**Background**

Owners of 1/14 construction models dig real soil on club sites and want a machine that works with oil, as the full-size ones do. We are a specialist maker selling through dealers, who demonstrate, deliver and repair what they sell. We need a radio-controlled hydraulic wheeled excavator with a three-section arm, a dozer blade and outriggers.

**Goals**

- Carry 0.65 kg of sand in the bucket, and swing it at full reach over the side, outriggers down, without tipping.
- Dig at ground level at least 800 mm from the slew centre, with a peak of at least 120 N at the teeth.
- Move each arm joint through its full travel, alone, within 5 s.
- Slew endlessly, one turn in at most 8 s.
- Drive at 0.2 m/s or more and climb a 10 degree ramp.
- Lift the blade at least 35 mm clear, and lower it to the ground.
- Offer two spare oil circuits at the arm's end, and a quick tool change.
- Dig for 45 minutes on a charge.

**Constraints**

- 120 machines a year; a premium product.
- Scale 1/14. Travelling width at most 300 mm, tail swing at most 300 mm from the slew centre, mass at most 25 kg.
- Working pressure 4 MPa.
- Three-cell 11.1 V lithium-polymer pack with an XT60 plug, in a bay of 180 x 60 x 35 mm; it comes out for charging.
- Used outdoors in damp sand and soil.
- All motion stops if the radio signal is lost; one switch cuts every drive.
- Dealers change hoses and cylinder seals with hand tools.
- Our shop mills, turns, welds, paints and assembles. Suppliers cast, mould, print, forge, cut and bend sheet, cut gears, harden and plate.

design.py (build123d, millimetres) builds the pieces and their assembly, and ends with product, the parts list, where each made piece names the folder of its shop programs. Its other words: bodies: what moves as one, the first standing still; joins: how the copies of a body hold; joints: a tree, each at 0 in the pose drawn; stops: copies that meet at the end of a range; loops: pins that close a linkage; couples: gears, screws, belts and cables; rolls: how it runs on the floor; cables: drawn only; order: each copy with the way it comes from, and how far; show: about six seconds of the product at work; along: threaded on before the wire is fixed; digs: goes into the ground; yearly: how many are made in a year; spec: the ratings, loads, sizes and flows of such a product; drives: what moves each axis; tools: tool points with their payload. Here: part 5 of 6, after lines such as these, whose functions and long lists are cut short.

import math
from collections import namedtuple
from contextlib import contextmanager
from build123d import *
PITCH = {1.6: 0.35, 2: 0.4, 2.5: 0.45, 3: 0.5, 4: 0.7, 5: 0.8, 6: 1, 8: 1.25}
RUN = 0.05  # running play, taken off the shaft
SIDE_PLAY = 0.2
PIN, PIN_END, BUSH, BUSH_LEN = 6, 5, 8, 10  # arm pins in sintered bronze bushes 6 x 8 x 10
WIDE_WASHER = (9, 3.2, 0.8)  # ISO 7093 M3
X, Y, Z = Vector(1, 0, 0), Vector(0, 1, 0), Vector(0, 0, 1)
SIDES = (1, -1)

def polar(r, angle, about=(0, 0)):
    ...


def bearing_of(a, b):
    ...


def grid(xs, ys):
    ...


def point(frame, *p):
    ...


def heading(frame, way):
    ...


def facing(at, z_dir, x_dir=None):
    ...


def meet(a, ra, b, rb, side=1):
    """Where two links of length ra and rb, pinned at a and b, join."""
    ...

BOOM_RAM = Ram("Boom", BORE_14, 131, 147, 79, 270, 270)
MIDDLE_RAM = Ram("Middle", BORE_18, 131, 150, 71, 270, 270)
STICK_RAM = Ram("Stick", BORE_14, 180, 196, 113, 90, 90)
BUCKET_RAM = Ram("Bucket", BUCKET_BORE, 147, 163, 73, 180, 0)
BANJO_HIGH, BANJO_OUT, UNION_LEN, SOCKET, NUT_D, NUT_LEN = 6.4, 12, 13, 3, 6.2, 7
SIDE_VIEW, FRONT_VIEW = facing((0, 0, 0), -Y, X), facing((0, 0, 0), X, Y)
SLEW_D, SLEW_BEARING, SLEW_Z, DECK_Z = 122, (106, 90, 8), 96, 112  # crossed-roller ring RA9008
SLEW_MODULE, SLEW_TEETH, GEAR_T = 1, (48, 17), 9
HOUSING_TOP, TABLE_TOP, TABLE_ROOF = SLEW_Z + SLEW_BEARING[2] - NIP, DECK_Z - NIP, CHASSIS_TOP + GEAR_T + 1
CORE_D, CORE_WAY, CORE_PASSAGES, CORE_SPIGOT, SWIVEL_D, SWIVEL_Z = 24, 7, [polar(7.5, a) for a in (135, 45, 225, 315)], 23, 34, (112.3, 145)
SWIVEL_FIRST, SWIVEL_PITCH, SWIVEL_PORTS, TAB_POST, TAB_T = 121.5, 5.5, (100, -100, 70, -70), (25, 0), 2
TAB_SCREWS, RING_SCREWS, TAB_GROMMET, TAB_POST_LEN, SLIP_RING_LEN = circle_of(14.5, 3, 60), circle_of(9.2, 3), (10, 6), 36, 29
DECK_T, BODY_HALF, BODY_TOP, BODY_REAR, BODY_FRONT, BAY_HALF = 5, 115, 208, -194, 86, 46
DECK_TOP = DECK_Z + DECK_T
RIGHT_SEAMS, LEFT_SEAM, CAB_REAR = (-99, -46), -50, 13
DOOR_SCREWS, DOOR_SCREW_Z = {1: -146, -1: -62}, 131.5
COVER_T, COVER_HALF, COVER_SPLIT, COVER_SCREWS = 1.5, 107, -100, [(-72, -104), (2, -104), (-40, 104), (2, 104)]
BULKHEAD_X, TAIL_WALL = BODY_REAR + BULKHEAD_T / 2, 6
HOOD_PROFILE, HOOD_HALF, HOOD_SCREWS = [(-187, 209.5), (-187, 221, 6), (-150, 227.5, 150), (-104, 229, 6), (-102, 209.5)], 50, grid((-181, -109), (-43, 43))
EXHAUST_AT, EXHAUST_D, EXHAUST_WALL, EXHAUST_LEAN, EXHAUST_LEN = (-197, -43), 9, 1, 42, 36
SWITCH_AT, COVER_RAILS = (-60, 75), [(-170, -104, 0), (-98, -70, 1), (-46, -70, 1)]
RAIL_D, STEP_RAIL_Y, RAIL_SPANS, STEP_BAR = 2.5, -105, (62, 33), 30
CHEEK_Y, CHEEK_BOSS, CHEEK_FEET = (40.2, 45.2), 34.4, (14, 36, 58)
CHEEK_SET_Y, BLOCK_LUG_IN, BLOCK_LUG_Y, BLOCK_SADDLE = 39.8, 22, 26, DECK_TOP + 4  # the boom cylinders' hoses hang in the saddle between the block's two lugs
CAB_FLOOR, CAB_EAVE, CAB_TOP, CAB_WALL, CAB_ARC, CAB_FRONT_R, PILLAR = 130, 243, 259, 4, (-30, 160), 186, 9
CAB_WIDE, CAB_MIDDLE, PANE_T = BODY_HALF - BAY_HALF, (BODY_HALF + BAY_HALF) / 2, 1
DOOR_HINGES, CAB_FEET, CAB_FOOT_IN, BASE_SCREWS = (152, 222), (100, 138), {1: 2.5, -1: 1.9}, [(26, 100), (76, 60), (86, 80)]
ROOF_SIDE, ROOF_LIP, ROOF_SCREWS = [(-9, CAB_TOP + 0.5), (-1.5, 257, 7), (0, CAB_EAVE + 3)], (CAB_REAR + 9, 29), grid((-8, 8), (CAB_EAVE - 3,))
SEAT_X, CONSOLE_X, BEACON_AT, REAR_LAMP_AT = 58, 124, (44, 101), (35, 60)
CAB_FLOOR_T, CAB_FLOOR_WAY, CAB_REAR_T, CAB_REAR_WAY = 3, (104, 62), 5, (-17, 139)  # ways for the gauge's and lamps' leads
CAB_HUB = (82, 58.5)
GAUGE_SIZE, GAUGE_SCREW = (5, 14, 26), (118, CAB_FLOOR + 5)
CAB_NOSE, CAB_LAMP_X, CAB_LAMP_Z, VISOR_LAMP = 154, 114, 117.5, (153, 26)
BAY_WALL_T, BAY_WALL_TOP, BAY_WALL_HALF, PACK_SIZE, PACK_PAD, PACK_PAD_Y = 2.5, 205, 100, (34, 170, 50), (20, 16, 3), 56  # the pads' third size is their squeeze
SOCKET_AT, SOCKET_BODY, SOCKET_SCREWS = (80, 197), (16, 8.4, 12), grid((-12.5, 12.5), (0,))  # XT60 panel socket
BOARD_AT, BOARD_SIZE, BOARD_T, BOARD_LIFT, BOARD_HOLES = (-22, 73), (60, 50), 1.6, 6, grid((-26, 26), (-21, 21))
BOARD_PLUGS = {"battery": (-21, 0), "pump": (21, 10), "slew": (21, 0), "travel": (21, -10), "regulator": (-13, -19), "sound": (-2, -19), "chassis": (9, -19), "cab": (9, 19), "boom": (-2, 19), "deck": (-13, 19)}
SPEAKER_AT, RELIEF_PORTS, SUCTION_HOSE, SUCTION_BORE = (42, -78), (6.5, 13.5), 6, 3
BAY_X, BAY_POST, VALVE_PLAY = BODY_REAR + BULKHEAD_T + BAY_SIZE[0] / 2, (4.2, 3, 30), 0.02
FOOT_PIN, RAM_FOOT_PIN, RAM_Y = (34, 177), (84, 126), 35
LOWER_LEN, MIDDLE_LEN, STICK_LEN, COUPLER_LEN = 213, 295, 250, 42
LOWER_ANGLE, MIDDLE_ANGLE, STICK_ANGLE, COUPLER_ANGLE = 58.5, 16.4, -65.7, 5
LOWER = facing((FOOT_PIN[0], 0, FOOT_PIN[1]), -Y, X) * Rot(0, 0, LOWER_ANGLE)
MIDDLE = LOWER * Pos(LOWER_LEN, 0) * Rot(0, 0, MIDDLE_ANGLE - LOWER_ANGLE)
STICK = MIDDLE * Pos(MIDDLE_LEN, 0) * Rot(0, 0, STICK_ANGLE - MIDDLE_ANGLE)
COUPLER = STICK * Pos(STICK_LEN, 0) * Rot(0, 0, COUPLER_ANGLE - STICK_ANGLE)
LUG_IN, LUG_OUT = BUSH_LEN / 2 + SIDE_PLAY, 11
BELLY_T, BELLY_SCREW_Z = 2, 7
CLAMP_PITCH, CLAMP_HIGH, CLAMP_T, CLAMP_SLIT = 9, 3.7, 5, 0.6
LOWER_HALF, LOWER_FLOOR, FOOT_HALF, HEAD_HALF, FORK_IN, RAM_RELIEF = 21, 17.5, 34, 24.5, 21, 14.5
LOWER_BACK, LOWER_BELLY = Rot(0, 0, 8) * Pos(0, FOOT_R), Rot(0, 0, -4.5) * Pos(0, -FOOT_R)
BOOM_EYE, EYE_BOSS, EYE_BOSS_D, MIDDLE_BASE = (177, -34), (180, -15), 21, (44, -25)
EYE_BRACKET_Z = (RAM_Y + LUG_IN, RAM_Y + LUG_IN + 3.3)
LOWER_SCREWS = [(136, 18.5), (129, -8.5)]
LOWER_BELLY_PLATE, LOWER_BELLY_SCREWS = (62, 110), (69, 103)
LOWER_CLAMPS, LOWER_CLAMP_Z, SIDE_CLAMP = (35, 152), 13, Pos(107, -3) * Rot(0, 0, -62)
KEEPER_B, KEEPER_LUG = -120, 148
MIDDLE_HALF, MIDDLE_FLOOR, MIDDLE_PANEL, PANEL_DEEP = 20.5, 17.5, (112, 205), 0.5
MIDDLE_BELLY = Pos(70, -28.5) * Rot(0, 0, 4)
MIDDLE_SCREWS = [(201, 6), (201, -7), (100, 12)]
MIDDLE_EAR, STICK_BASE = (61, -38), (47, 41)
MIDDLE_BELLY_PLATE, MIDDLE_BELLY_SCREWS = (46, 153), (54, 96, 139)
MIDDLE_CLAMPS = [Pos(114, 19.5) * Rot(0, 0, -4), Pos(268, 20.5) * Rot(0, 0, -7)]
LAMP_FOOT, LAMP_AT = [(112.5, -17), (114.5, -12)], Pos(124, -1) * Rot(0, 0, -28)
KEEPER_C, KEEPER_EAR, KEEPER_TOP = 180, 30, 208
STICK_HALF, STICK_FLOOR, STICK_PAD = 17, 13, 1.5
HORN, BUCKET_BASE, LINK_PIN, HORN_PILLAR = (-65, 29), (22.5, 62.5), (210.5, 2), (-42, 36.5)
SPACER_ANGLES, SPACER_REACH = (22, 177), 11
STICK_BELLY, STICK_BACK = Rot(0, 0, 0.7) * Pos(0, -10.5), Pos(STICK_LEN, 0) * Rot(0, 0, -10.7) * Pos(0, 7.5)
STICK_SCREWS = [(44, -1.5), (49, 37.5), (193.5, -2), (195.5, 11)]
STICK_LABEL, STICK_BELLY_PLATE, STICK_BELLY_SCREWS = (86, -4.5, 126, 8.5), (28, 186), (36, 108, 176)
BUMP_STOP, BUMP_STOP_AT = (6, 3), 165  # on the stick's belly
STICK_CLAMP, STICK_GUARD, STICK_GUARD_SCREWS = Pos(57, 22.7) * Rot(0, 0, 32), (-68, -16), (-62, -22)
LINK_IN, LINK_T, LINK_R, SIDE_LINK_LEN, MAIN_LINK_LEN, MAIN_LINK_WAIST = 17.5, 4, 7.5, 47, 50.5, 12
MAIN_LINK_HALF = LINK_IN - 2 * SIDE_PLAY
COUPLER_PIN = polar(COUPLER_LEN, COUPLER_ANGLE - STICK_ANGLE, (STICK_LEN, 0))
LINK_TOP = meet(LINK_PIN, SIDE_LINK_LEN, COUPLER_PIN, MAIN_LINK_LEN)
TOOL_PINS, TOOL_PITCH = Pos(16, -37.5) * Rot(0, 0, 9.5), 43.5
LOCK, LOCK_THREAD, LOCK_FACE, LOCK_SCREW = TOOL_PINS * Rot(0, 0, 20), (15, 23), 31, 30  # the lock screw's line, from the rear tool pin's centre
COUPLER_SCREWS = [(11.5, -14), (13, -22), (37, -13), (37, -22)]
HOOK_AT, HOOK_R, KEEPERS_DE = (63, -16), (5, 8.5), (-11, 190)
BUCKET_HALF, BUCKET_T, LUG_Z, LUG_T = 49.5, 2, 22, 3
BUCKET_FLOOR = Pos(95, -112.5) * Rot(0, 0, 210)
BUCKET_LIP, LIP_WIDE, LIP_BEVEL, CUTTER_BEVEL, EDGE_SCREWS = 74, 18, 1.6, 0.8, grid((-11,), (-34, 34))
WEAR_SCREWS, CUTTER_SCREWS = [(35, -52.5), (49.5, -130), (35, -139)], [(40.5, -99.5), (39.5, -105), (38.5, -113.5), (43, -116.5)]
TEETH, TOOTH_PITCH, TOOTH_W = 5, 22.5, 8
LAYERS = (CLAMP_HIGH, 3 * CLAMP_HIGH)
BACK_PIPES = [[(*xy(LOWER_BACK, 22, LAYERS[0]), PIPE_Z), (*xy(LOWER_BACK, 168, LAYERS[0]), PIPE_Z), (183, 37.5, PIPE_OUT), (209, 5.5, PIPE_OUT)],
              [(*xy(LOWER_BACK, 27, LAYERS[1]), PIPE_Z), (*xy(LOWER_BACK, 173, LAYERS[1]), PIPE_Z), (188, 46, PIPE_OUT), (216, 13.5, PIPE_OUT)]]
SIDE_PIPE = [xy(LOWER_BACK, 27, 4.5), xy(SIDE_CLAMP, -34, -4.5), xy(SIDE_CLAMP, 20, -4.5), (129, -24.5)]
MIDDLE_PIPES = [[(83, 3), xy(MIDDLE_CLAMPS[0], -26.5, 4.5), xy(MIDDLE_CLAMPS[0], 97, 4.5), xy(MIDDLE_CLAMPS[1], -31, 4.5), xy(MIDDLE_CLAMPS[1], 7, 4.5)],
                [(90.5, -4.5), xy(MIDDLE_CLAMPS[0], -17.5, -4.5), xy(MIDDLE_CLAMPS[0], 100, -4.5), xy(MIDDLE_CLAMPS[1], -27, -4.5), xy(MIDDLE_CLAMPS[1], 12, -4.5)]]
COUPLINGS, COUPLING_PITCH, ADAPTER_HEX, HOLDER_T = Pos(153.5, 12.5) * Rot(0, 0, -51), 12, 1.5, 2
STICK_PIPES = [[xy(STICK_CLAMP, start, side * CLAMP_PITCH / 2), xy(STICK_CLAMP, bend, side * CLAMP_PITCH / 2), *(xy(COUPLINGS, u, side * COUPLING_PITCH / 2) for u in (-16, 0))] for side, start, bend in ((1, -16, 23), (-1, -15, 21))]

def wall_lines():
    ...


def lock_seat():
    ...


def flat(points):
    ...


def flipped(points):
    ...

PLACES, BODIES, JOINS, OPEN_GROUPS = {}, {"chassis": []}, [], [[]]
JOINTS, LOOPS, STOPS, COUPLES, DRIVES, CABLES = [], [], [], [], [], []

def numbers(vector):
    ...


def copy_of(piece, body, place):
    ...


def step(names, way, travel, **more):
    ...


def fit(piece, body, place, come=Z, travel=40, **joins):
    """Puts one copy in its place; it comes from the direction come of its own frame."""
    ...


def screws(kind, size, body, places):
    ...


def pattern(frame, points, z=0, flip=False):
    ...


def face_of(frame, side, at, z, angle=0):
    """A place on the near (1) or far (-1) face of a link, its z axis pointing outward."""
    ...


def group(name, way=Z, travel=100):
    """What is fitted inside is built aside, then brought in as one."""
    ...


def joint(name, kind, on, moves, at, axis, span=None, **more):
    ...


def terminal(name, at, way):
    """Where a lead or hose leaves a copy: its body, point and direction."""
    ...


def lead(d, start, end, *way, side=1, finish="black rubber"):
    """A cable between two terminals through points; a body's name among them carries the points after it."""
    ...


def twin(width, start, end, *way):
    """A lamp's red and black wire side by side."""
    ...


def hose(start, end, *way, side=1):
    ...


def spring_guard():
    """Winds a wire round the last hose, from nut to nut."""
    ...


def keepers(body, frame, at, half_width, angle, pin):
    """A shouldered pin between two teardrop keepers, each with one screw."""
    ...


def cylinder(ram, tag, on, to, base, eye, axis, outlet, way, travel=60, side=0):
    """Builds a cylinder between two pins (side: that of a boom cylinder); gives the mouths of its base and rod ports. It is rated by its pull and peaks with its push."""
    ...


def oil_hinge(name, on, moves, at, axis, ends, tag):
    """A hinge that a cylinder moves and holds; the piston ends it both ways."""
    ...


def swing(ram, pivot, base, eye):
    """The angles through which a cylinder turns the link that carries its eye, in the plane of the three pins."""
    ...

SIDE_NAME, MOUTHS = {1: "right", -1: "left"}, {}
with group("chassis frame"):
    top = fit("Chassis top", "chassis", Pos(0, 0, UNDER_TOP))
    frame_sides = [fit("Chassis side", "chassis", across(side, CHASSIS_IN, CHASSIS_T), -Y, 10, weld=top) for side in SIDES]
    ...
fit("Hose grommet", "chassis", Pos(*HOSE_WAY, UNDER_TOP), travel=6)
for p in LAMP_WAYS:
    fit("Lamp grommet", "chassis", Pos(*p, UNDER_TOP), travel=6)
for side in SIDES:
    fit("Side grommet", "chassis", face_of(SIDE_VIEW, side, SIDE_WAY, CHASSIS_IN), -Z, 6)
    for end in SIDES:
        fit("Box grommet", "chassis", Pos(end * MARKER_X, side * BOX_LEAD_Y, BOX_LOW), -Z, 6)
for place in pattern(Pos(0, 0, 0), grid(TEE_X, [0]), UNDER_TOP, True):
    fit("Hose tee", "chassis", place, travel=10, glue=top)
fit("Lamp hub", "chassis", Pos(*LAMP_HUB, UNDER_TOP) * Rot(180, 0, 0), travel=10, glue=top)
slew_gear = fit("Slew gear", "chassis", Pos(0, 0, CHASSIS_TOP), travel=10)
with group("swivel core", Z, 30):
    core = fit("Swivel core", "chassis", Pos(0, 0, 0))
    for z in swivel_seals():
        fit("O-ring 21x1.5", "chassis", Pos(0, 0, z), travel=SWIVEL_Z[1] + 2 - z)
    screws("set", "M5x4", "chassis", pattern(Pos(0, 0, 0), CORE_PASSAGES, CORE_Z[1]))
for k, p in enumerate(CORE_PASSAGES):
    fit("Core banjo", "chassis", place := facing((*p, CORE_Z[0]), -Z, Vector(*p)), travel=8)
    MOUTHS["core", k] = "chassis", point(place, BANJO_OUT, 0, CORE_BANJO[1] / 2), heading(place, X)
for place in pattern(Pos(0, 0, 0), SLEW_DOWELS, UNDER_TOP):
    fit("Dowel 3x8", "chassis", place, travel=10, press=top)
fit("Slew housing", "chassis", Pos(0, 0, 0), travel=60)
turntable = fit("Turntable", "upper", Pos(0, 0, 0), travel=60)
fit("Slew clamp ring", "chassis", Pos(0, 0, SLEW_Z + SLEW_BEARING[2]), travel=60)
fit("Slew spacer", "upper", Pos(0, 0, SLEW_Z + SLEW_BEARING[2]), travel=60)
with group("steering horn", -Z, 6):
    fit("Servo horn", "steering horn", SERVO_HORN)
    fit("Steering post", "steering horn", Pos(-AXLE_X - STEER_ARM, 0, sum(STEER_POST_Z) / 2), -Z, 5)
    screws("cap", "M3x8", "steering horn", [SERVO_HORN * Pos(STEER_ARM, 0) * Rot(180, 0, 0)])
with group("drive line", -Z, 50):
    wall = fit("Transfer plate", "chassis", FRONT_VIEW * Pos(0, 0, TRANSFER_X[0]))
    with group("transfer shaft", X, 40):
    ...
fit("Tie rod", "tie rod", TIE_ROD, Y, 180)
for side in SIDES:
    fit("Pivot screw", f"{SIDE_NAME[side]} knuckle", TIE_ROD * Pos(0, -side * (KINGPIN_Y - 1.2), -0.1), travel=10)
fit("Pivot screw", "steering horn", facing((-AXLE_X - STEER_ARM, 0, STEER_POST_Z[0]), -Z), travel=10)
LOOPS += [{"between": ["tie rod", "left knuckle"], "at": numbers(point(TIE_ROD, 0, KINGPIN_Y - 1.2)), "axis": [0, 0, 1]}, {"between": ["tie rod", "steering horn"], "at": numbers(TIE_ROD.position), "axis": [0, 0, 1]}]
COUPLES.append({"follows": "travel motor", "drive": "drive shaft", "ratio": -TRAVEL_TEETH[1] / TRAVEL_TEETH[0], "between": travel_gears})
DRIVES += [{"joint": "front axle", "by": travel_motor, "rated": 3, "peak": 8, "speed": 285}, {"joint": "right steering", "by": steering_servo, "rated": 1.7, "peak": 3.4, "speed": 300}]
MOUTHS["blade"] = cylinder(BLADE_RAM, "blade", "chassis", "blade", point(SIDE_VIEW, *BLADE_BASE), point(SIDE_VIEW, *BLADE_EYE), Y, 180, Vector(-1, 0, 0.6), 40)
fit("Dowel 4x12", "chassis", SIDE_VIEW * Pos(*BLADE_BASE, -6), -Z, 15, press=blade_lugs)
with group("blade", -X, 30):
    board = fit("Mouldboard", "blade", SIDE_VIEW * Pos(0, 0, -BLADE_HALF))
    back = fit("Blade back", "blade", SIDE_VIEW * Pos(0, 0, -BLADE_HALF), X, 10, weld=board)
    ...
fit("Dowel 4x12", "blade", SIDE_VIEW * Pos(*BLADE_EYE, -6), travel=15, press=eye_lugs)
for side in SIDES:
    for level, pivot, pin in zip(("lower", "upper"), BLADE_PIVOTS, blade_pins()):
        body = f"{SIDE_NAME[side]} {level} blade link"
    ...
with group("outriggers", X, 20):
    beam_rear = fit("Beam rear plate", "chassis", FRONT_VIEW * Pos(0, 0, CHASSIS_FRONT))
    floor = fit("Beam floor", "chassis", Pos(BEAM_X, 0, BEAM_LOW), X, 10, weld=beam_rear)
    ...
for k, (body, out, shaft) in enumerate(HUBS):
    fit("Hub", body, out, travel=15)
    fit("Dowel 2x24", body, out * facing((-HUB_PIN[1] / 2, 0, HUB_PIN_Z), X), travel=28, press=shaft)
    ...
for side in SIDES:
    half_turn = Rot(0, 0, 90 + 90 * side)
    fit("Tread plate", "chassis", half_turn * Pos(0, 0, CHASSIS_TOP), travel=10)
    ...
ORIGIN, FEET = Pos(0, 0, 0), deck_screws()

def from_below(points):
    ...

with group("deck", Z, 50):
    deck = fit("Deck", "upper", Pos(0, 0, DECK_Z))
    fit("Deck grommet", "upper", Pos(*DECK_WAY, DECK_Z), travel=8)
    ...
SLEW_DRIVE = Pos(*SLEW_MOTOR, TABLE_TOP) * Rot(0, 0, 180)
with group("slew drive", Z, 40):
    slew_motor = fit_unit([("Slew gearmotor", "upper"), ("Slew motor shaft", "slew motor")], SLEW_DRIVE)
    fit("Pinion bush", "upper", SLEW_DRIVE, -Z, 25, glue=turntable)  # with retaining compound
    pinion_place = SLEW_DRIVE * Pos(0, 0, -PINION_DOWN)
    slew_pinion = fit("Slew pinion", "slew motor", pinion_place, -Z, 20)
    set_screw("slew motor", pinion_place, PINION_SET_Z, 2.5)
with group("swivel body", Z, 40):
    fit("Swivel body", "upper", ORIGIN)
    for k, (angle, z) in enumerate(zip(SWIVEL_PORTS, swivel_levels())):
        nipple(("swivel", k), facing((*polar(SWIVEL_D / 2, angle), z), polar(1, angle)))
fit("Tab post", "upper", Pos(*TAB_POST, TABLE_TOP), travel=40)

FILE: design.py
with group("torque tab", Z, 10):
    fit("Torque tab", "upper", Pos(0, 0, SWIVEL_Z[1]))
    fit("Tab grommet", "upper", Pos(*TAB_POST, SWIVEL_Z[1]), travel=6)
screws("cap", "M2x6", "upper", pattern(ORIGIN, TAB_SCREWS, SWIVEL_Z[1] + TAB_T))
fit("Wide washer", "upper", Pos(*TAB_POST, TABLE_TOP + TAB_POST_LEN), travel=5)
screws("cap", "M3x45", "upper", pattern(ORIGIN, [TAB_POST], TABLE_TOP + TAB_POST_LEN + WIDE_WASHER[2]))
slip_rotor = copy_of("Slip ring rotor", "chassis", Pos(0, 0, SWIVEL_Z[1] - 6))
step([copy_of("Slip ring", "upper", Pos(0, 0, SWIVEL_Z[1] + TAB_T)), slip_rotor], Z, 12)
JOINS.append([slip_rotor, core, "glue"])
screws("cap", "M2x4", "upper", pattern(ORIGIN, RING_SCREWS, SWIVEL_Z[1] + TAB_T + 2))
joint("slew", "hinge", "chassis", "upper", (0, 0, SLEW_Z), Z)
joint("slew motor", "hinge", "upper", "slew motor", SLEW_DRIVE.position, Z)
COUPLES.append({"follows": "slew motor", "drive": "slew", "ratio": SLEW_TEETH[0] / SLEW_TEETH[1], "between": [slew_pinion, slew_gear]})
DRIVES.append({"joint": "slew", "by": slew_motor, "rated": 7, "peak": 14, "speed": 57})

# Electrics; the boxed units sit on foam tape
BOARD = Pos(*BOARD_AT, DECK_TOP + BOARD_LIFT)
for place in pattern(BOARD, BOARD_HOLES, -BOARD_LIFT):
    fit("Board spacer", "upper", place, travel=10)
fit("Power board", "upper", BOARD, travel=10)
screws("cap", "M3x12", "upper", pattern(BOARD, BOARD_HOLES, BOARD_T))
fit("Deck marker lamp", "upper", facing((-140, -88, DECK_Z), -Z, -Y), travel=3, glue=deck)


# Arm
def halves(name, body, frame, points, sizes, bushes, half, belly, stations):
    left = fit(f"{name} left", body, frame)
    for p in points:
        fit("Sleeve", body, frame * Pos(*p), travel=12)
    if name == "Stick":
        fit("Horn pillar", body, frame * Pos(*HORN_PILLAR), travel=15)
    right = fit(f"{name} right", body, frame, travel=40)
    for side, host in zip(SIDES, (right, left)):
        for p, (size, z) in zip(points, sizes):
            screws("sunk", size, body, [face_of(frame, side, p, z)])
        for p in bushes:
            fit("Flanged bush", body, face_of(frame, side, p, half + SIDE_PLAY), travel=12, press=host)
    under = belly * Pos(0, BELLY_T) * Rot(90, 0, 0)
    fit(f"{name} belly plate", body, frame * under, travel=10)
    screws("sunk", "M2x6", body, pattern(frame * under, grid(stations, (-BELLY_SCREW_Z, BELLY_SCREW_Z)), BELLY_T))
    return right, left


def pipe_with_ends(tag, piece, body, frame, points, way, far_end="Hose union"):
    """Silver-brazes both fittings on a pipe and lays it in its clamp; gives the two mouths."""
    ends = [frame * facing(a, Vector(*a) - Vector(*b), Z.cross(Vector(*a) - Vector(*b))) for a, b in (points[:2], points[:-3:-1])]
    with group(tag, way, 40):
        pipe = fit(piece, body, frame)
        for end, fitting in zip(ends, ("Hose union", far_end)):
            fit(fitting, body, end, travel=6, solder=pipe)
    return pipe, *((body, point(end, 0, 0, UNION_LEN - SOCKET), heading(end, Z)) for end in ends)


def clamp_half(body, seat, level, closing=False):
    """seat: x along the pipes, z away from the link."""
    place = seat * Pos(0, 0, CLAMP_HIGH * (2 * level + 2 * closing)) * facing((0, 0, 0), X, -Y if closing else Y)
    return fit("Pipe clamp", body, place, -Y if closing else Y, 15)


def pipe_run(body, seats, levels, screw):
    """Stacks twin clamps at each seat with the pipes of each level between them."""
    mouths = []
    for level, pipes in enumerate(levels):
        for seat in seats:
            clamp_half(body, seat, level)
        laid = [pipe_with_ends(*p[:5], heading(seats[0], Z), *p[5:]) for p in pipes]
        for seat in seats:
            cap = clamp_half(body, seat, level, True)
            JOINS.extend([pipe, cap, "clamp"] for pipe, *_ in laid)
        mouths += [m for _, *m in laid]
    screws("cap", screw, body, [seat * Pos(0, 0, 2 * CLAMP_HIGH * len(levels)) for seat in seats])
    return mouths


world = lambda frame, p: (point(frame, *p).X, point(frame, *p).Z)

with group("lower boom", heading(LOWER, X), 120):
    heads = halves("Lower boom", "lower boom", LOWER, LOWER_SCREWS, [("M3x16", LOWER_HALF)] * 2, [(0, 0)], FOOT_HALF, LOWER_BELLY, LOWER_BELLY_SCREWS)
    for side in SIDES:
        seat = face_of(LOWER * SIDE_CLAMP, side, (0, 0), LOWER_HALF)
        MOUTHS["flank", side], = pipe_run("lower boom", [seat], [[(f"{SIDE_NAME[side]} side pipe", "Side pipe", "lower boom", LOWER * Pos(0, 0, side * (LOWER_HALF + CLAMP_HIGH)), flat(SIDE_PIPE))]], "M2x10")
fit("Foot pin", "upper", SIDE_VIEW * Pos(*FOOT_PIN), -Z, 100)
screws("set", "M3x5", "upper", [facing((FOOT_PIN[0], side * CHEEK_SET_Y, FOOT_PIN[1] + (PIN - RUN) / 2 + 5), Z) for side in SIDES])
with group("middle boom", heading(MIDDLE, X), 100):
    halves("Middle boom", "middle boom", MIDDLE, MIDDLE_SCREWS, [("M3x16", MIDDLE_HALF - PANEL_DEEP)] * 2 + [("M3x16", MIDDLE_HALF)], [(0, 0)], MIDDLE_HALF, MIDDLE_BELLY, MIDDLE_BELLY_SCREWS)
    for side in SIDES:
        bracket = fit("Lamp bracket", "middle boom", MIDDLE * Pos(0, 0, side * (MIDDLE_HALF + 1) - 1), side * Z, 10)
        screws("cap", "M2x6", "middle boom", [face_of(MIDDLE, side, p, MIDDLE_HALF + 2) for p in LAMP_FOOT])
        fit("Work lamp", "middle boom", face_of(MIDDLE * LAMP_AT, side, (0, 0), MIDDLE_HALF + 2), travel=10, glue=bracket)
keepers("lower boom", LOWER, (LOWER_LEN, 0), HEAD_HALF, KEEPER_B, "Knee pin")

MOUTHS["middle"] = cylinder(MIDDLE_RAM, "middle", "lower boom", "middle boom", point(LOWER, *MIDDLE_BASE), point(MIDDLE, *MIDDLE_EAR), Y, 0, heading(LOWER, (0.1, -1, 0)), 40)
keepers("lower boom", LOWER, MIDDLE_BASE, LUG_OUT, KEEPER_LUG, "Lug pin")
keepers("middle boom", MIDDLE, MIDDLE_EAR, LUG_OUT, KEEPER_EAR, "Lug pin")
for side in SIDES:
    MOUTHS["boom", side] = cylinder(BOOM_RAM, f"{SIDE_NAME[side]} boom", "upper", "lower boom", point(SIDE_VIEW, *RAM_FOOT_PIN, side * RAM_Y), point(LOWER, *BOOM_EYE, side * RAM_Y), Y, 0, X, 40, side)
    bracket = face_of(LOWER, side, EYE_BOSS, HEAD_HALF, bearing_of(EYE_BOSS, BOOM_EYE))
    with group(f"{SIDE_NAME[side]} eye bracket", -Y * side, 32):
        fit("Eye bracket", "lower boom", bracket)
        fit("Eye pin", "lower boom", face_of(LOWER, side, BOOM_EYE, RAM_RELIEF), -Z, 5)
        screws("button", "M3x8", "lower boom", [bracket * Pos(math.dist(EYE_BOSS, BOOM_EYE), 0, EYE_BRACKET_Z[1] - HEAD_HALF)])
    screws("cap", "M2x25", "lower boom", [bracket * Pos(8, 0, EYE_BRACKET_Z[1] - HEAD_HALF)])
for side in SIDES:
    fit("Cylinder foot pin", "upper", face_of(SIDE_VIEW, side, RAM_FOOT_PIN, (CHEEK_Y[1] + BLOCK_LUG_IN) / 2), -Z, 25)
screws("set", "M3x5", "upper", [facing((RAM_FOOT_PIN[0] + (PIN - RUN) / 2 + 5, side * BLOCK_LUG_Y, RAM_FOOT_PIN[1]), X) for side in SIDES])

with group("stick", heading(MIDDLE, X), 100):
    halves("Stick", "stick", STICK, STICK_SCREWS, [("M3x12", STICK_HALF)] * 4, [(0, 0), LINK_PIN, (STICK_LEN, 0)], STICK_HALF, STICK_BELLY, STICK_BELLY_SCREWS)
    fit("Bump stop", "stick", STICK * STICK_BELLY * facing((BUMP_STOP_AT, 0, 0), -Y), travel=5, glue="Stick belly plate-1")
    guard = STICK * STICK_BACK * Rot(-90, 0, 0)
    fit("Stick guard", "stick", guard, travel=10)
    screws("sunk", "M2x6", "stick", pattern(guard, grid(STICK_GUARD_SCREWS, (-BELLY_SCREW_Z, BELLY_SCREW_Z)), BELLY_T))
    for side in SIDES:
        screws("sunk", "M3x12", "stick", [face_of(STICK, side, HORN_PILLAR, STICK_HALF)])
        for at, angle in zip((HORN, BUCKET_BASE), SPACER_ANGLES):
            fit("Eye spacer", "stick", face_of(STICK, side, at, LUG_IN, angle), -X, 40)
            screws("cap", "M2x10", "stick", [face_of(STICK, side, polar(SPACER_REACH, angle, at), STICK_HALF)])
        frame = STICK * Pos(0, 0, side * (STICK_HALF + STICK_PAD + CLAMP_HIGH))
        MOUTHS["stick pipes", side] = pipe_run("stick", [face_of(STICK * STICK_CLAMP, side, (0, 0), STICK_HALF + STICK_PAD)],
            [[(f"{SIDE_NAME[side]} stick pipe {k + 1}", name, "stick", frame, flat(p), "Pipe adapter") for k, (name, p) in enumerate(zip(("Outer stick pipe", "Inner stick pipe"), STICK_PIPES))]], "M2x12")
        fit("Coupling holder", "stick", holder := frame * COUPLINGS * facing((ADAPTER_HEX, 0, 0), X, Y), travel=8)
        for place in pattern(holder, grid((-COUPLING_PITCH / 2, COUPLING_PITCH / 2), (0,)), HOLDER_T):
            fit("Quick coupling", "stick", place, travel=8)
keepers("middle boom", MIDDLE, (MIDDLE_LEN, 0), MIDDLE_HALF, KEEPER_C, "Stick pin")
MOUTHS["stick"] = cylinder(STICK_RAM, "stick", "middle boom", "stick", point(MIDDLE, *STICK_BASE), point(STICK, *HORN), Y, 90, heading(MIDDLE, Y), 50)
keepers("middle boom", MIDDLE, STICK_BASE, LUG_OUT, KEEPER_TOP, "Lug pin")

with group("coupler", heading(STICK, X), 60):
    fit("Coupler body", "coupler", COUPLER)
    for side in SIDES:
        fit("Coupler plate", "coupler", COUPLER * Pos(0, 0, side * (LINK_IN + LINK_T / 2) - LINK_T / 2), side * Z, 10)
        screws("button", "M2.5x8", "coupler", [face_of(COUPLER, side, p, LINK_IN + LINK_T) for p in COUPLER_SCREWS])
    with group("bucket", [heading(COUPLER * TOOL_PINS, X) * 10, heading(COUPLER * TOOL_PINS, -Y) * 40]):
        shell = fit("Bucket shell", "coupler", COUPLER * Pos(0, 0, -BUCKET_HALF))
        lip = COUPLER * BUCKET_FLOOR * Pos(BUCKET_LIP, 0)
        for side in SIDES:
            fit("Bucket side", "coupler", COUPLER * Pos(0, 0, side * (BUCKET_HALF + BUCKET_T / 2) - BUCKET_T / 2), side * Z, 10, weld=shell)
            fit("Bucket lug", "coupler", COUPLER * Pos(0, 0, side * (LUG_Z + LUG_T / 2) - LUG_T / 2), Y, 20, weld=shell)
        for k in range(TEETH):
            fit("Tooth", "coupler", lip * Pos(0, 0, (k - TEETH // 2) * TOOTH_PITCH - TOOTH_W / 2), X, 25, weld=shell)
        edge = lip * Pos(0, -BUCKET_T / 2) * Rot(90, 0, 0)
        fit("Cutting edge", "coupler", edge, [X * -15, Z * 10])
        screws("sunk", "M2x4", "coupler", pattern(edge, EDGE_SCREWS, BUCKET_T))
        for u in (0, TOOL_PITCH):
            fit("Tool pin", "coupler", COUPLER * TOOL_PINS * Pos(u, 0), travel=55)
        for side in SIDES:
            pin_ends = [face_of(COUPLER * TOOL_PINS, side, (u, 0), LUG_Z + LUG_T) for u in (0, TOOL_PITCH)]
            for place in pin_ends:
                fit("Wide washer", "coupler", place, travel=5)
            screws("button", "M3x8", "coupler", [place * Pos(0, 0, WIDE_WASHER[2]) for place in pin_ends])
            for n, (piece, points, size) in enumerate((("Wear strip", WEAR_SCREWS, "M2x4"), ("Side cutter", CUTTER_SCREWS, "M2x6"))):
                fit(piece, "coupler", COUPLER * Pos(0, 0, side * (BUCKET_HALF + (n + 1.5) * BUCKET_T) - BUCKET_T / 2), side * Z, 10)
                screws("cap", size, "coupler", [face_of(COUPLER, side, p, BUCKET_HALF + (n + 2) * BUCKET_T) for p in points])
    screws("cap", f"M4x{LOCK_SCREW}", "coupler", [COUPLER * lock_seat()])
keepers("coupler", COUPLER, (0, 0), LINK_IN + LINK_T, KEEPERS_DE[0], "Coupler pin")
MAIN_LINK = STICK * Pos(*LINK_TOP) * Rot(0, 0, bearing_of(LINK_TOP, COUPLER_PIN))
with group("main link", heading(MAIN_LINK, -X), 40):
    link = fit("Main link", "main link", MAIN_LINK)
    for side in SIDES:
        for u in (0, MAIN_LINK_LEN):
            fit("Flanged bush", "main link", face_of(MAIN_LINK, side, (u, 0), MAIN_LINK_HALF + SIDE_PLAY), travel=12, press=link)
keepers("coupler", COUPLER, (COUPLER_LEN, 0), LINK_IN + LINK_T, KEEPERS_DE[1], "Coupler pin")
MOUTHS["bucket"] = cylinder(BUCKET_RAM, "bucket", "stick", "side links", point(STICK, *BUCKET_BASE), point(STICK, *LINK_TOP), Y, 0, heading(STICK, Y), 50)
for at, angle in zip((HORN, BUCKET_BASE), SPACER_ANGLES):
    fit("Horn pin", "stick", STICK * Pos(*at), travel=40)
    screws("set", "M3x3", "stick", [STICK * facing((*polar(3 + (PIN - RUN) / 2, angle % 180 + (90 if angle < 90 else -90), at), side * (LUG_IN + STICK_FLOOR) / 2), polar(1, angle + (90 if angle < 90 else -90))) for side in SIDES])
SIDE_LINK = STICK * Pos(*LINK_PIN) * Rot(0, 0, bearing_of(LINK_PIN, LINK_TOP))
link_pins = [fit("Link pin", "side links", SIDE_LINK * Pos(u, 0), travel=50) for u in (0, SIDE_LINK_LEN)]
for side in SIDES:
    fit("Side link", "side links", face_of(SIDE_LINK, side, (0, 0), LINK_IN), travel=10, press=link_pins)

for side in SIDES:
    hand = SIDE_NAME[side]
    seats = [LOWER * LOWER_BACK * Pos(u, 0, side * LOWER_CLAMP_Z) * Rot(-90, 0, 0) for u in LOWER_CLAMPS]
    MOUTHS["back", side] = pipe_run("lower boom", seats, [[(f"{hand} {level} back pipe {k + 1}", f"{level.capitalize()} back pipe {hand}", "lower boom", LOWER * Pos(0, 0, side * k * CLAMP_PITCH), p if side > 0 else flipped(p))
                                                           for k in range(2)] for level, p in zip(("lower", "upper"), BACK_PIPES)], "M2x20")
    pipe = lambda k, level: (f"{hand} middle pipe {k + 2 * level + 1}", ("Upper middle pipe", "Lower middle pipe")[k], "middle boom", MIDDLE * Pos(0, 0, side * (MIDDLE_HALF + LAYERS[level])), flat(MIDDLE_PIPES[k]))
    MOUTHS["middle pipes", side] = pipe_run("middle boom", [face_of(MIDDLE * c, side, (0, 0), MIDDLE_HALF) for c in MIDDLE_CLAMPS], [[pipe(0, 0), pipe(1, 0)], [pipe(0, 1)]], "M2x18")

link_ends = [meet(LINK_PIN, SIDE_LINK_LEN, BUCKET_BASE, length, -1) for length in (BUCKET_RAM.closed, BUCKET_RAM.closed + BUCKET_RAM.stroke)]
BUCKET_RANGE = [bearing_of((STICK_LEN, 0), meet((STICK_LEN, 0), COUPLER_LEN, p, MAIN_LINK_LEN, -1)) - COUPLER_ANGLE + STICK_ANGLE for p in link_ends]
oil_hinge("lower boom", "upper", "lower boom", LOWER.position, -Y, swing(BOOM_RAM, FOOT_PIN, RAM_FOOT_PIN, world(LOWER, BOOM_EYE)), "right boom")
oil_hinge("middle boom", "lower boom", "middle boom", MIDDLE.position, -Y, swing(MIDDLE_RAM, world(MIDDLE, (0, 0)), world(LOWER, MIDDLE_BASE), world(MIDDLE, MIDDLE_EAR)), "middle")
oil_hinge("stick", "middle boom", "stick", STICK.position, -Y, swing(STICK_RAM, world(STICK, (0, 0)), world(MIDDLE, STICK_BASE), world(STICK, HORN)), "stick")
oil_hinge("bucket", "stick", "coupler", COUPLER.position, -Y, BUCKET_RANGE, "bucket")
joint("side links", "hinge", "stick", "side links", SIDE_LINK.position, -Y)
joint("main link", "hinge", "side links", "main link", MAIN_LINK.position, -Y)
LOOPS.append({"between": ["main link", "coupler"], "at": numbers(point(COUPLER, COUPLER_LEN, 0)), "axis": [0, 1, 0]})


# Cab and covers
CAB_SIDE = lambda y: SIDE_VIEW * Pos(0, 0, -y)
with group("cab", Y, 80):
    cab_base = fit("Cab base", "upper", ORIGIN)
    fit("Lamp grommet", "upper", Pos(*CAB_FLOOR_WAY, CAB_FLOOR - CAB_FLOOR_T), travel=6)
    fit("Seat", "upper", Pos(SEAT_X, CAB_MIDDLE, CAB_FLOOR), travel=10, glue=cab_base)
    fit("Steering column", "upper", Pos(CONSOLE_X, CAB_MIDDLE + 4, CAB_FLOOR), travel=10, glue=cab_base)
    fit("Lamp hub", "upper", Pos(*CAB_HUB, CAB_FLOOR), travel=10, glue=cab_base)
    walls, inner = [], (BAY_HALF + CAB_WALL + 1, BODY_HALF - CAB_WALL - 1)
    for side, y, pane in zip(SIDES, inner, ("Side pane", "Quarter pane")):
        with group(f"cab {SIDE_NAME[side]} wall", Z, 10):
            walls.append(fit(f"Cab wall {SIDE_NAME[side]}", "upper", CAB_SIDE(y)))
            fit(pane, "upper", CAB_SIDE(y + PANE_T * (side < 0)), -side * Z, 5, glue=walls[-1])
            if side > 0:
                fit("Display", "upper", Pos(GAUGE_SCREW[0], y + GAUGE_SIZE[1] / 2, CAB_FLOOR) * Rot(0, 0, 180), -Y, 5)
                screws("cap", "M2x8", "upper", [facing((GAUGE_SCREW[0], BAY_HALF, GAUGE_SCREW[1]), -Y)])
    screws("cap", "M2x22", "upper", pattern(ORIGIN, grid(CAB_FEET, wall_lines()), DECK_Z, True))
    with group("cab rear wall", Z, 120):
        cab_rear = fit("Cab rear wall", "upper", FRONT_VIEW * Pos(CAB_MIDDLE, 0, CAB_REAR + 4))
        fit("Cab grommet", "upper", FRONT_VIEW * Pos(CAB_MIDDLE, 0, CAB_REAR + 4) * Pos(*CAB_REAR_WAY), travel=8)
        fit("Rear pane", "upper", FRONT_VIEW * Pos(CAB_MIDDLE, 0, CAB_REAR + 9), travel=5, glue=cab_rear)
    for side, y in zip(SIDES, (BAY_HALF, BODY_HALF)):
        screws("sunk", "M2x8", "upper", [facing((CAB_REAR + 6.5, y, z), -side * Y) for z in (140, 178)])
    with group("cab door", Y, 10):  # screwed shut through its hinge leaves, so it doesn't swing
        cab_door = fit("Cab door", "upper", CAB_SIDE(BODY_HALF + 0.3))
        fit("Door pane", "upper", CAB_SIDE(BODY_HALF - 1.2), travel=5, glue=cab_door)
    for z in DOOR_HINGES:
        fit("Door hinge", "upper", facing((58, BODY_HALF + 0.3, z), Y, X), travel=5)
    screws("cap", "M2x6", "upper", [facing((58, BODY_HALF + 1.8, z), Y) for z in DOOR_HINGES])
    with group("windscreen", X, 20):
        cab_front = fit("Cab front", "upper", CAB_SIDE(CAB_MIDDLE), glue=[cab_base, *walls])
        fit("Windscreen", "upper", CAB_SIDE(BODY_HALF - 4.3), -X, 12, glue=cab_front)
        rail = fit("Cab rail", "upper", CAB_SIDE(BODY_HALF - 2.2), X, 10, glue=cab_front)
        fit("Mirror", "upper", facing((158.5, BODY_HALF - 2.2, 208.3), Vector(-5, 0, 37), Vector(37, 0, 5)), Y, 8, glue=rail)
    roof = fit("Cab roof", "upper", Pos(0, CAB_MIDDLE, 0), travel=10)
    screws("cap", "M2x10", "upper", pattern(FRONT_VIEW * Pos(CAB_MIDDLE, 0), ROOF_SCREWS, CAB_REAR + 4, True))
    for side in SIDES:
        fit("Visor lamp", "upper", facing((VISOR_LAMP[0], CAB_MIDDLE + side * VISOR_LAMP[1], CAB_EAVE), -Z, X), travel=5, glue=roof)
    fit("Beacon", "upper", Pos(*BEACON_AT, CAB_TOP - 0.25), travel=5, glue=roof)
    fit("Work lamp", "upper", Pos(*REAR_LAMP_AT, CAB_TOP - 0.12) * Rot(0, 0, 180), travel=5, glue=roof)
    fit("Front lamp", "upper", Pos(CAB_NOSE + 1, CAB_MIDDLE, CAB_LAMP_Z), X, 5, glue=cab_base)
    fit("Front lamp", "upper", Pos(CAB_LAMP_X, BAY_HALF - 1, CAB_LAMP_Z) * Rot(0, 0, -90), X, 5, glue=cab_base)
from_below(FEET["cab"])
fit("Right door", "upper", SIDE_VIEW, Z, 20)  # each side door comes off with one screw and has no hinge
with group("left door", Y, 20):
    left_door = fit("Left door", "upper", SIDE_VIEW)
    fit("Grille", "upper", CAB_SIDE(BODY_HALF), -Z, 5, glue=left_door)
for side in SIDES:
    screws("cap", "M2x8", "upper", [face_of(SIDE_VIEW, side, (DOOR_SCREWS[side], DOOR_SCREW_Z), BODY_HALF)])
with group("step rail", X, 15):
    step_rail = fit("Step rail", "upper", CAB_SIDE(STEP_RAIL_Y), glue=panels["Front panel"])
    fit("Step rail bar", "upper", facing((107.25, STEP_RAIL_Y, 160.5), -X), travel=5, solder=step_rail)
fit("Battery", "upper", Pos(BAY_X, 0, DECK_TOP), travel=100, rests=deck)
fit("Battery plug", "upper", on_wall(*SOCKET_AT), -Z, 10, press="Battery socket-1")
for k, name in enumerate(("Battery cover", "Top cover")):
    with group(name.lower(), Z, 30):
        cover = fit(name, "upper", Pos(0, 0, BODY_TOP))
        for x, y, on_cover in COVER_RAILS:
            if on_cover == k:
                fit(("Long grab rail", "Short grab rail")[k], "upper", facing((x, y, BODY_TOP + 0.1), -Y, X), Y, 5, solder=cover)
        if k:
            fit("Main switch", "upper", Pos(*SWITCH_AT, BODY_TOP + COVER_T), travel=20, snap=cover)
        else:
            fit("Exhaust", "upper", Pos(*EXHAUST_AT, BODY_TOP + COVER_T) * Rot(0, -EXHAUST_LEAN, 0), travel=5, weld=cover)
            fit("Hood", "upper", ORIGIN, travel=10)
            for place in pattern(ORIGIN, grid([BAY_X], (-PACK_PAD_Y, PACK_PAD_Y)), BODY_TOP, True):
                fit("Pack pad", "upper", place, travel=10, glue=cover)
            screws("button", "M2.5x6", "upper", pattern(ORIGIN, HOOD_SCREWS, BODY_TOP, True))
    screws("button", "M2.5x6", "upper", pattern(ORIGIN, COVER_SCREWS if k else grid([BULKHEAD_X], (-80, 80)), BODY_TOP + COVER_T))


# ---- Hoses and leads
def plug(name, y=0):
    return terminal("Power board-1", (BOARD_PLUGS[name][0], BOARD_PLUGS[name][1] + y, BOARD_T), Z)


# Hoses over the knee and the stick pivot, on both sides
for side in SIDES:
    hose(MOUTHS["back", side][0][1], MOUTHS["middle pipes", side][1][0], (181, -18, 335), "middle boom", (215, -15, 332), side=side)
    hose(MOUTHS["back", side][1][1], MOUTHS["middle pipes", side][2][0], (179, -24, 346), "middle boom", (205, -14, 336), side=side)
    hose(MOUTHS["back", side][2][1], MOUTHS["middle pipes", side][0][0], (182, -23, 348), "middle boom", (206, -22, 343), side=side)
    hose(MOUTHS["middle pipes", side][1][1], MOUTHS["stick pipes", side][1][0], (439, -24, 444), side=side)
    hose(MOUTHS["middle pipes", side][0][1], MOUTHS["stick pipes", side][0][0], (437, -19, 462), side=side)
# Stick, bucket and middle cylinders
hose(MOUTHS["back", 1][3][1], MOUTHS["stick"][0], (184, -38, 367), "middle boom", (209, -34, 380), (203, -29, 415))
hose(MOUTHS["back", -1][3][1], MOUTHS["stick"][1], (184, 38, 367), "middle boom", (209, 34, 385), (196, 24, 425))
hose(MOUTHS["middle pipes", 1][2][1], MOUTHS["bucket"][0], (437, -33, 440), "stick", (453, -33, 412), (488, -30, 389), (505, -18, 399))
hose(MOUTHS["middle pipes", -1][2][1], MOUTHS["bucket"][1], (437, 33, 440), "stick", (453, 33, 412), (490, 32, 382), (508, 24, 391))
hose(MOUTHS["flank", 1][1], MOUTHS["middle"][1], "middle barrel", (183, -21, 298))
hose(MOUTHS["flank", -1][1], MOUTHS["middle"][0], (145, 24, 292), "middle barrel", (162, 19, 278), (162, 16, 268))
# Boom cylinders from the splitter: the hoses hang in a loop through the line of the foot pins, a quarter longer than the boom needs at its lowest
for side in SIDES:
    hose(MOUTHS["splitter", 0, side], MOUTHS["boom", side][0], (77, -13, 133), (92, -16, 124.5), f"{SIDE_NAME[side]} boom barrel", (106, -18.5, 129.5), side=side)
    spring_guard()
    hose(MOUTHS["splitter", 1, side], MOUTHS["boom", side][1], (77, -5, 140.5), (93.5, -5.5, 125), f"{SIDE_NAME[side]} boom barrel", (105, -6, 128.5), side=side)
    spring_guard()
# Tank, pump, relief valve and valve block
lead(SUCTION_HOSE, MOUTHS["tank", 0], MOUTHS["pump in"], finish="clear")
hose(MOUTHS["spill"], MOUTHS["tank", 2], (-46, -29, 167), (-30, -24, 155))
hose(MOUTHS["return out"], MOUTHS["tank", 1], (-64, -54, 147), (-41, -19, 152))
hose(MOUTHS["pump out"], MOUTHS["pressure in"], (-89, -49, 157), (-86, -47, 129))
# Valves to the swivel, the splitter and the boom foot; those to the boom lie in bows, and keep 25 mm in hand with the boom at its lowest
hose(MOUTHS["blade valve", 1], MOUTHS["swivel", 2], (-57, 63, 171), (4, 44, 139))
hose(MOUTHS["blade valve", -1], MOUTHS["swivel", 0], (-67, 60, 169), (-25, 52, 142))
hose(MOUTHS["outrigger valve", 1], MOUTHS["swivel", 1], (-70, 64, 172), (-29, -39, 133))
hose(MOUTHS["outrigger valve", -1], MOUTHS["swivel", 3], (-29, 19, 196), (1, -41, 173))
hose(MOUTHS["lower boom valve", 1], MOUTHS["splitter in", 1], (-44, 32, 171), (9, 17, 149))
hose(MOUTHS["lower boom valve", -1], MOUTHS["splitter in", 0], (-55, -5, 175), (-10, -23, 155))
hose(MOUTHS["first spare valve", 1], MOUTHS["back", -1][0][0], (-58, 25, 188), (4, 10, 160))
hose(MOUTHS["first spare valve", -1], MOUTHS["back", 1][0][0], (-72, 8, 198), (4, -9, 177))
hose(MOUTHS["second spare valve", 1], MOUTHS["back", -1][2][0], (-77, 32, 190), (-51, 1, 186))
hose(MOUTHS["second spare valve", -1], MOUTHS["back", 1][2][0], (-80, 11, 194), (-26, -16, 181))
hose(MOUTHS["bucket valve", 1], MOUTHS["back", -1][1][0], (-68, 18, 198), (10, 18, 180))
hose(MOUTHS["bucket valve", -1], MOUTHS["back", 1][1][0], (-66, -23, 201), (7, -21, 178))
hose(MOUTHS["stick valve", 1], MOUTHS["back", -1][3][0], (-66, 17, 195), (-10, 31, 176))
hose(MOUTHS["stick valve", -1], MOUTHS["back", 1][3][0], (-68, -48, 197), (1, -24, 183))
hose(MOUTHS["middle boom valve", 1], MOUTHS["flank", -1][0], (-60, 42, 199), (5, 32, 181))
hose(MOUTHS["middle boom valve", -1], MOUTHS["flank", 1][0], (-74, -7, 198), (2, -25, 175))
# From the swivel to blade and outriggers
hose(MOUTHS["core", 0], MOUTHS["blade"][0], (-25, 20, 78), (-44, 13, 71), (-56, -2, 71), (-66, -11, 78), (-83, -17, 96), (-129, -12, 108))
hose(MOUTHS["core", 2], MOUTHS["blade"][1], (-23, -22, 79), (-43, -26, 76), (-62, -22, 78), (-79, -20, 92), (-120, -21, 107), (-148, -20, 103))
hose(MOUTHS["core", 1], terminal("Hose tee-1", (-4 - NUT_LEN, 0, 4), -X))
hose(MOUTHS["core", 3], terminal("Hose tee-2", (-4 - NUT_LEN, 0, 4), -X), (36, -24, 78), (102, -12, 73))
for side in SIDES:
    hose(terminal("Hose tee-2", (0, side * (4 + NUT_LEN), 4), side * Y), MOUTHS["leg", side][0], (168, -33, 48), (187, -36, 50), side=side)
    hose(terminal("Hose tee-1", (0, side * (4 + NUT_LEN), 4), side * Y), MOUTHS["leg", side][1], (169, -25, 56), (189, -32, 44), side=side)
# Battery, socket, fuse, main switch, board and controllers
lead(3, terminal("Battery-1", (0, 70, PACK_SIZE[2]), Z), terminal("Battery plug-1", (-3.6, 0, -12), -Z), (-178, 71, 187), (-174, 74, 195), finish="red rubber")
lead(3, terminal("Battery-1", (0, 78, PACK_SIZE[2]), Z), terminal("Battery plug-1", (3.6, 0, -12), -Z), (-178, 79, 187), (-174, 81, 195))
lead(3, terminal("Battery socket-1", (-3.6, 0, SOCKET_BODY[2]), Z), terminal("Fuse holder-1", (8, 0, 12), Z), (-118, 56, 197), finish="red rubber")
lead(3, terminal("Fuse holder-1", (-8, 0, 12), Z), terminal("Main switch-1", (-2.2, 0, -17.1), -Z), (-75, 70, 177), finish="red rubber")
lead(3, terminal("Main switch-1", (2.2, 0, -17.1), -Z), plug("battery", 3.6), (-57, 75, 183), finish="red rubber")
lead(3, terminal("Battery socket-1", (3.6, 0, SOCKET_BODY[2]), Z), plug("battery", -3.6), (-71, 74, 170))
lead(4, plug("pump"), terminal("Pump controller-1", (16, 0, 11), Z), (-44, 19, 148))
lead(3, plug("slew"), terminal("Slew controller-1", (8, 4, 9), Z), (-89, 7, 189))
lead(3, plug("travel"), terminal("Travel controller-1", (12, 4, 10), Z), (-120, 16, 174))
lead(2.5, plug("regulator"), terminal("Regulator-1", (8, 0, 10), Z), (-76, 74, 162))
lead(4, terminal("Pump controller-1", (-16, 0, 11), Z), terminal("Pump motor-1", (0, 17.5, -3), Y), (-122, -81, 174))
lead(3, terminal("Slew controller-1", (-8, 4, 9), Z), terminal("Slew gearmotor-1", (0, 9, 65), Z), (-53, -15, 201))
lead(3, terminal("Travel controller-1", (-12, 4, 10), Z), terminal("Slip ring-1", (0, -3, SLIP_RING_LEN), Z), (-25, -6, 194))
lead(2, plug("sound"), terminal("Sound unit-1", (-20, 12, 9), -X), (-16, 6, 151))
# Receiver to controllers and servos
lead(2, terminal("Regulator-1", (-8, 0, 10), Z), terminal("Receiver-1", (17, 6, 13), Z), (-120, 73, 176), (-120, 61, 181))
lead(2, terminal("Regulator-1", (-2, -6, 10), Z), terminal("Receiver-1", (17, 0, 13), Z), (-128, 73, 171), (-127, 64, 174))
lead(1.5, terminal("Receiver-1", (-10, 8, 13), Z), terminal("Travel controller-1", (0, -6, 10), Z), (-127, 31, 174))
lead(1.5, terminal("Receiver-1", (-14, 8, 13), Z), terminal("Slew controller-1", (0, -6, 9), Z))
lead(1.5, terminal("Receiver-1", (-18, 8, 13), Z), terminal("Pump controller-1", (0, -6, 11), Z), (-130, -1, 175), (-132, -10, 171), (-131, -67, 170))
lead(1.5, terminal("Receiver-1", (-14, -8, 13), Z), terminal("Valve servo-1", (17.5, 0, -22), X))
lead(1.5, terminal("Receiver-1", (-10, -8, 13), Z), terminal("Valve servo-2", (17.5, 0, -22), X))
lead(1.5, terminal("Receiver-1", (-6, -8, 13), Z), terminal("Valve servo-3", (17.5, 0, -22), X))
lead(1.5, terminal("Receiver-1", (-2, -8, 13), Z), terminal("Valve servo-4", (17.5, 0, -22), X))
lead(1.5, terminal("Receiver-1", (2, -8, 13), Z), terminal("Valve servo-5", (17.5, 0, -22), X))
lead(1.5, terminal("Receiver-1", (6, -8, 13), Z), terminal("Valve servo-6", (17.5, 0, -22), X))
lead(1.5, terminal("Receiver-1", (10, -8, 13), Z), terminal("Valve servo-7", (17.5, 0, -22), X))
lead(1.5, terminal("Receiver-1", (14, -8, 13), Z), terminal("Valve servo-8", (17.5, 0, -22), X))
lead(2, terminal("Receiver-1", (4, 8, 13), Z), terminal("Slip ring-1", (-2.5, 2.5, SLIP_RING_LEN), Z), (-19, 15, 196))
lead(1.5, terminal("Receiver-1", (-2, 8, 13), Z), terminal("Sound unit-1", (-20, 6, 9), -X), (-18, -33, 153))
# Below the slip ring
lead(2, plug("chassis"), terminal("Slip ring-1", (2.5, 2.5, SLIP_RING_LEN), Z), (0, 14, 188))
lead(3, terminal("Slip ring rotor-1", (1.6, 0, 0), -Z), terminal("Travel gearmotor-1", (9, 0, 65), Z), (1.6, 0.4, 97.2), (2.8, 0, 81.6), (10.6, 0, 75.8), (37.6, -0.6, 80.8), (58.2, 13, 77.4), (64.6, 15.8, 78.4), (79.8, 19.4, 79.6), (87.2, 22.6, 71.6), (85.2, 24.8, 62.2))
lead(2, terminal("Slip ring rotor-1", (-1.2, -1.4, 0), -Z), terminal("Steering servo-1", (-10, 0, -22), -X), (-0.8, -1.6, 102.2), (0.4, -2.2, 90.2), (-12.4, 0.6, 72.6), (-55.4, -9, 76.4), (-66.6, -15, 83), (-79, -19.6, 95.8), (-100.6, -27.8, 95.4), (-116.2, -21.6, 93.8))
lead(2, terminal("Slip ring rotor-1", (-1.2, 1.4, 0), -Z), terminal("Lamp hub-1", (15, 0, 4), X), (-2.2, 0.6, 102.6), (-1.4, 0.6, 88), (-2, 8.8, 74.4), (-16.4, 15.4, 75.8))
twin(1.2, terminal("Lamp hub-1", (-9, -3, 8), Z), terminal("Marker lamp-1", (-2.5, 0, 3), -X), (-55, 8, 70), (-51, -10, 68), (-45, -21, 66), (-32, -38, 62), (-32, -74, 58), (-41, -96, 58), (-42, -100, 47))
twin(1.2, terminal("Lamp hub-1", (-3, -3, 8), Z), terminal("Marker lamp-2", (-2.5, 0, 3), -X), (-31, -34, 64), (-30, -49, 62), (-10, -64, 56), (40, -97, 58), (42, -100, 47))

twin(1.2, terminal("Lamp hub-1", (-3, 3, 8), Z), terminal("Marker lamp-3", (-2.5, 0, 3), -X), (-31, 37, 64), (-27, 49, 63), (-3, 57, 62), (40, 96, 58), (42, 100, 48))
twin(1.2, terminal("Lamp hub-1", (-9, 3, 8), Z), terminal("Marker lamp-4", (-2.5, 0, 3), -X), (-57, 11, 70), (-32, 39, 61), (-34, 85, 63), (-41, 97, 56), (-42, 100, 46))
twin(1.2, terminal("Lamp hub-1", (9, 3, 8), Z), terminal("Head lamp-1", (-4, 0, 4), -X), (-32.5, 11.5, 71), (-24.5, 13, 71.5), (56.5, 19, 76), (81.5, 25.5, 75.5), (138.5, 34, 72.5), (147.5, 34.5, 79.5), (149, 34.5, 90.5))
twin(1.2, terminal("Lamp hub-1", (9, -3, 8), Z), terminal("Head lamp-2", (-4, 0, 4), -X), (-31, 12, 68), (-14, 11, 70), (24, 10, 77), (69, -21, 78), (141, -32, 75), (147, -34, 82), (150, -34, 91))
twin(1.2, terminal("Lamp hub-1", (-13, 3, 8), Z), terminal("Tail lamp-1", (-2, 0, 3), -X), (-77, 35, 59), (-89, 36, 80), (-91, 36, 90))
twin(1.2, terminal("Lamp hub-1", (-13, -3, 8), Z), terminal("Tail lamp-2", (-2, 0, 3), -X), (-85, -25, 74), (-89, -35, 81), (-91, -36, 91))
# Lamps and gauge on the upper body and the boom
twin(1.2, plug("deck", 1.2), terminal("Deck marker lamp-1", (-2.5, 0, 2.5), -X), (-37.5, 90, 130), (-47.5, 75.5, 129.5), (-51.5, 61.5, 129), (-52.5, 52.5, 129), (-56, -16, 131), (-72, -32, 133), (-99, -35, 132), (-113, -51, 136), (-116, -63.5, 120), (-126, -74, 120.3), (-132.5, -79, 120.5), (-134.2, -80.1, 116), (-134.3, -80, 111.5), (-138.5, -80.5, 107.5))
twin(1.2, plug("deck", -1.2), terminal("Front lamp-1", (-1, 0, 4), -X), (-37, 65, 145), (-29, 52, 154), (-27, 23, 154), (-18, 6, 158), (4, -65, 149), (2, -85, 147), (2, -97, 140), (59, -98, 139), (77, -83, 124))
lead(1.5, terminal("Pressure sensor-1", (5, 0, 11), X), terminal("Display-1", (2.5, 0, 4), X), (-58, 97, 130), (-13.5, 96.5, 135), (-1, 84.5, 134.5), (5, 66.5, 136), (12.5, 62.5, 138), (27.5, 62.5, 139.5), (80.5, 61.5, 144))
lead(2, plug("cab"), terminal("Lamp hub-2", (-15, 2, 4), -X), (-6.5, 85, 140), (5, 70.5, 141.5), (15, 65, 139.5), (25.5, 63.5, 137.5), (47.5, 61.5, 135))
twin(1.2, terminal("Lamp hub-2", (15, -3, 6), X), terminal("Display-1", (2.5, 4, 4), X))
twin(1.2, terminal("Lamp hub-2", (12, 3, 8), Z), terminal("Front lamp-2", (-1, 0, 4), -X), (99, 62, 143), (104, 63.5, 137), (104, 63, 124.5), (109, 68.5, 120))
twin(1.2, terminal("Lamp hub-2", (12, -1, 8), Z), terminal("Front lamp-3", (-1, 0, 4), -X), (100, 59.5, 145), (104.5, 61, 136), (104.5, 61, 125), (112.5, 57, 121.5))
for y, lamp, onward in ((53.5, terminal("Visor lamp-2", (-4, 0, 2), -X), [(35, 54, 241), (55, 54.5, 241), (120, 54.5, 241)]), (55.5, terminal("Work lamp-3", (0, 0, 0), -Z), [(33, 59, 240), (35, 60, 249)]),
                        (57.5, terminal("Visor lamp-1", (-4, 0, 2), -X), [(36, 66, 239), (100, 103, 241), (115, 106.5, 241), (128, 106.5, 241)]), (59.5, terminal("Beacon-1", (0, 0, 0), -Z), [(34, 68, 236), (42, 97, 242), (44, 101, 250)])):
    up_the_pillar = [(x, y, z) for x, z in ((63, 144), (36, 144), (26, 154), (25, 170), (25, 215), (26, 231))]
    twin(1.2, terminal("Lamp hub-2", (-12, y - CAB_HUB[1], 8), Z), lamp, *up_the_pillar, *onward)
twin(1.6, plug("boom", 1.2), terminal("Work lamp-1", (-6.5, 0, 5), -X), (-25.5, 87.5, 141.5), (-25.5, 76.5, 164.5), (-8.5, 1.5, 155.5), (3, -20, 162.5), (16.5, -27.5, 160.5), "lower boom", (33.5, -26, 162), (47, -21, 171), (66, -17.5, 200), (131, -13, 283.5), "middle boom", (158, -11.5, 333.5), (170, -11.5, 338), (235, -18, 347), (244, -22.5, 354.5), (251.5, -27.5, 391.5))
twin(1.6, plug("boom", -1.2), terminal("Work lamp-2", (-6.5, 0, 5), -X), (-21, 89, 134), (-20, 75.5, 146.5), (-11.5, 53.5, 158), (8, 31, 161.5), (17.5, 25.5, 161.5), "lower boom", (37.5, 24.5, 164), (51.5, 19.5, 180), (129.5, 13.5, 283), (140.5, 10.5, 302), "middle boom", (154.5, 12, 331.5), (168.5, 12.5, 338.5), (218.5, 18.5, 341.5), (234.5, 14, 348.5), (242.5, 22.5, 352), (251, 26, 391))


# ---- Materials and finishes
STEEL, C45, ALLOY_STEEL, IRON = "mild steel S235", "steel C45", "alloy steel 42CrMo4", "cast iron"
STAINLESS, FREE_STAINLESS, HARD_STAINLESS = "stainless steel 304", "stainless steel 303", "stainless steel 420"
ALUMINIUM, SHEET_ALUMINIUM, BRASS, BRONZE, RUBBER, NYLON, ACRYLIC, FR4 = "aluminium 6061-T6", "aluminium 5052-H32", "brass C360", "phosphor bronze", "rubber NR", "PA12", "acrylic", "FR4"
GREY, BLACK, ANODISED, OXIDE, POLISHED = "#cdd0d8 paint", "#1b1c22 paint", "#202127 anodised", "blackened steel", "polished stainless steel"
RUBBER_BLACK, NYLON_BLACK, CLEAR, GREEN, BARE = "black rubber", "black plastic", "clear", "green plastic", None
PIECES = {}


def made(material, finish, *names):
    PIECES.update({name: {"folder": name.lower().replace(" ", "_"), "material": material, "finish": finish or material} for name in names})


def bought(name, what, finish=None, grams=None, threads=None):
    PIECES[name] = {key: value for key, value in {"bought": what, "finish": finish, "grams": grams, "threads": threads}.items() if value}


def thread(male, d, start, end):
    return {"male": male, "d": d, "pitch": PITCH[d], "from": list(start), "to": list(end)}


made(STEEL, BLACK, "Chassis top", "Chassis side", "Chassis front", "Chassis rear", "Mudguard stay", "Blade bracket", "Beam rear plate", "Beam front plate", "Lifting lug",
     "Blade cylinder lug", "Cross bar", "Coupling holder", "Side box", "Box end", "Rear mudguard", "Rear mudguard lip", "Front mudguard", "Front mudguard lip", "Slew clamp ring", "Mouldboard",
     "Blade back", "Blade eye lug", "Blade end", "Blade link", "Beam floor", "Beam top", "Foot pad", "Foot lug", "Beam boss", "Boom barrel", "Boom base cap",
     "Middle barrel", "Middle base cap", "Stick barrel", "Stick base cap", "Bucket barrel", "Bucket base cap", "Outrigger barrel", "Outrigger base cap", "Blade barrel",
     "Blade base cap", "Feed block", "Coupler plate", "Side link", "Bucket shell", "Bucket side", "Bucket lug", "Tooth", "Wear strip")
made(STAINLESS, BARE, "Seal plate", "Tread plate", "Step plate", "Torque tab", "Middle feed pipe", "Stick feed pipe", "Boom base pipe", "Boom rod pipe", "Side pipe",
     "Outer stick pipe", "Inner stick pipe", "Upper middle pipe", "Lower middle pipe", "Lower back pipe right", "Lower back pipe left", "Upper back pipe right",
     "Upper back pipe left")
made(C45, BARE, "Slew gear", "Travel pinion", "Travel gear")
made(FREE_STAINLESS, BARE, "Swivel core", "Bearing spacer", "Steering post", "Rod eye", "Small rod eye", "Valve core", "Sleeve", "Foot pin", "Cylinder foot pin", "Knee pin", "Lug pin",
     "Stick pin", "Coupler pin", "Link pin", "Horn pillar")
made(BRASS, BARE, "Swivel body", "Boom piston", "Middle piston", "Stick piston", "Bucket piston", "Outrigger piston", "Blade piston", "Valve block", "Valve coupling")
made(BRONZE, BARE, "Pinion bush")
made(ALUMINIUM, ANODISED, "Slew housing", "Turntable", "Slew spacer", "Axle case", "Axle tube", "Steering axle tube", "Yoke", "Knuckle", "Splitter")
made(ALLOY_STEEL, BARE, "Slew pinion", "Transfer shaft")
made(ALUMINIUM, BARE, "Transfer plate", "Pump block", "Tank", "Tank lid")
made(ALLOY_STEEL, OXIDE, "Half shaft", "Dogbone", "Stub axle", "Joint barrel")
made(STEEL, OXIDE, "Tie rod")
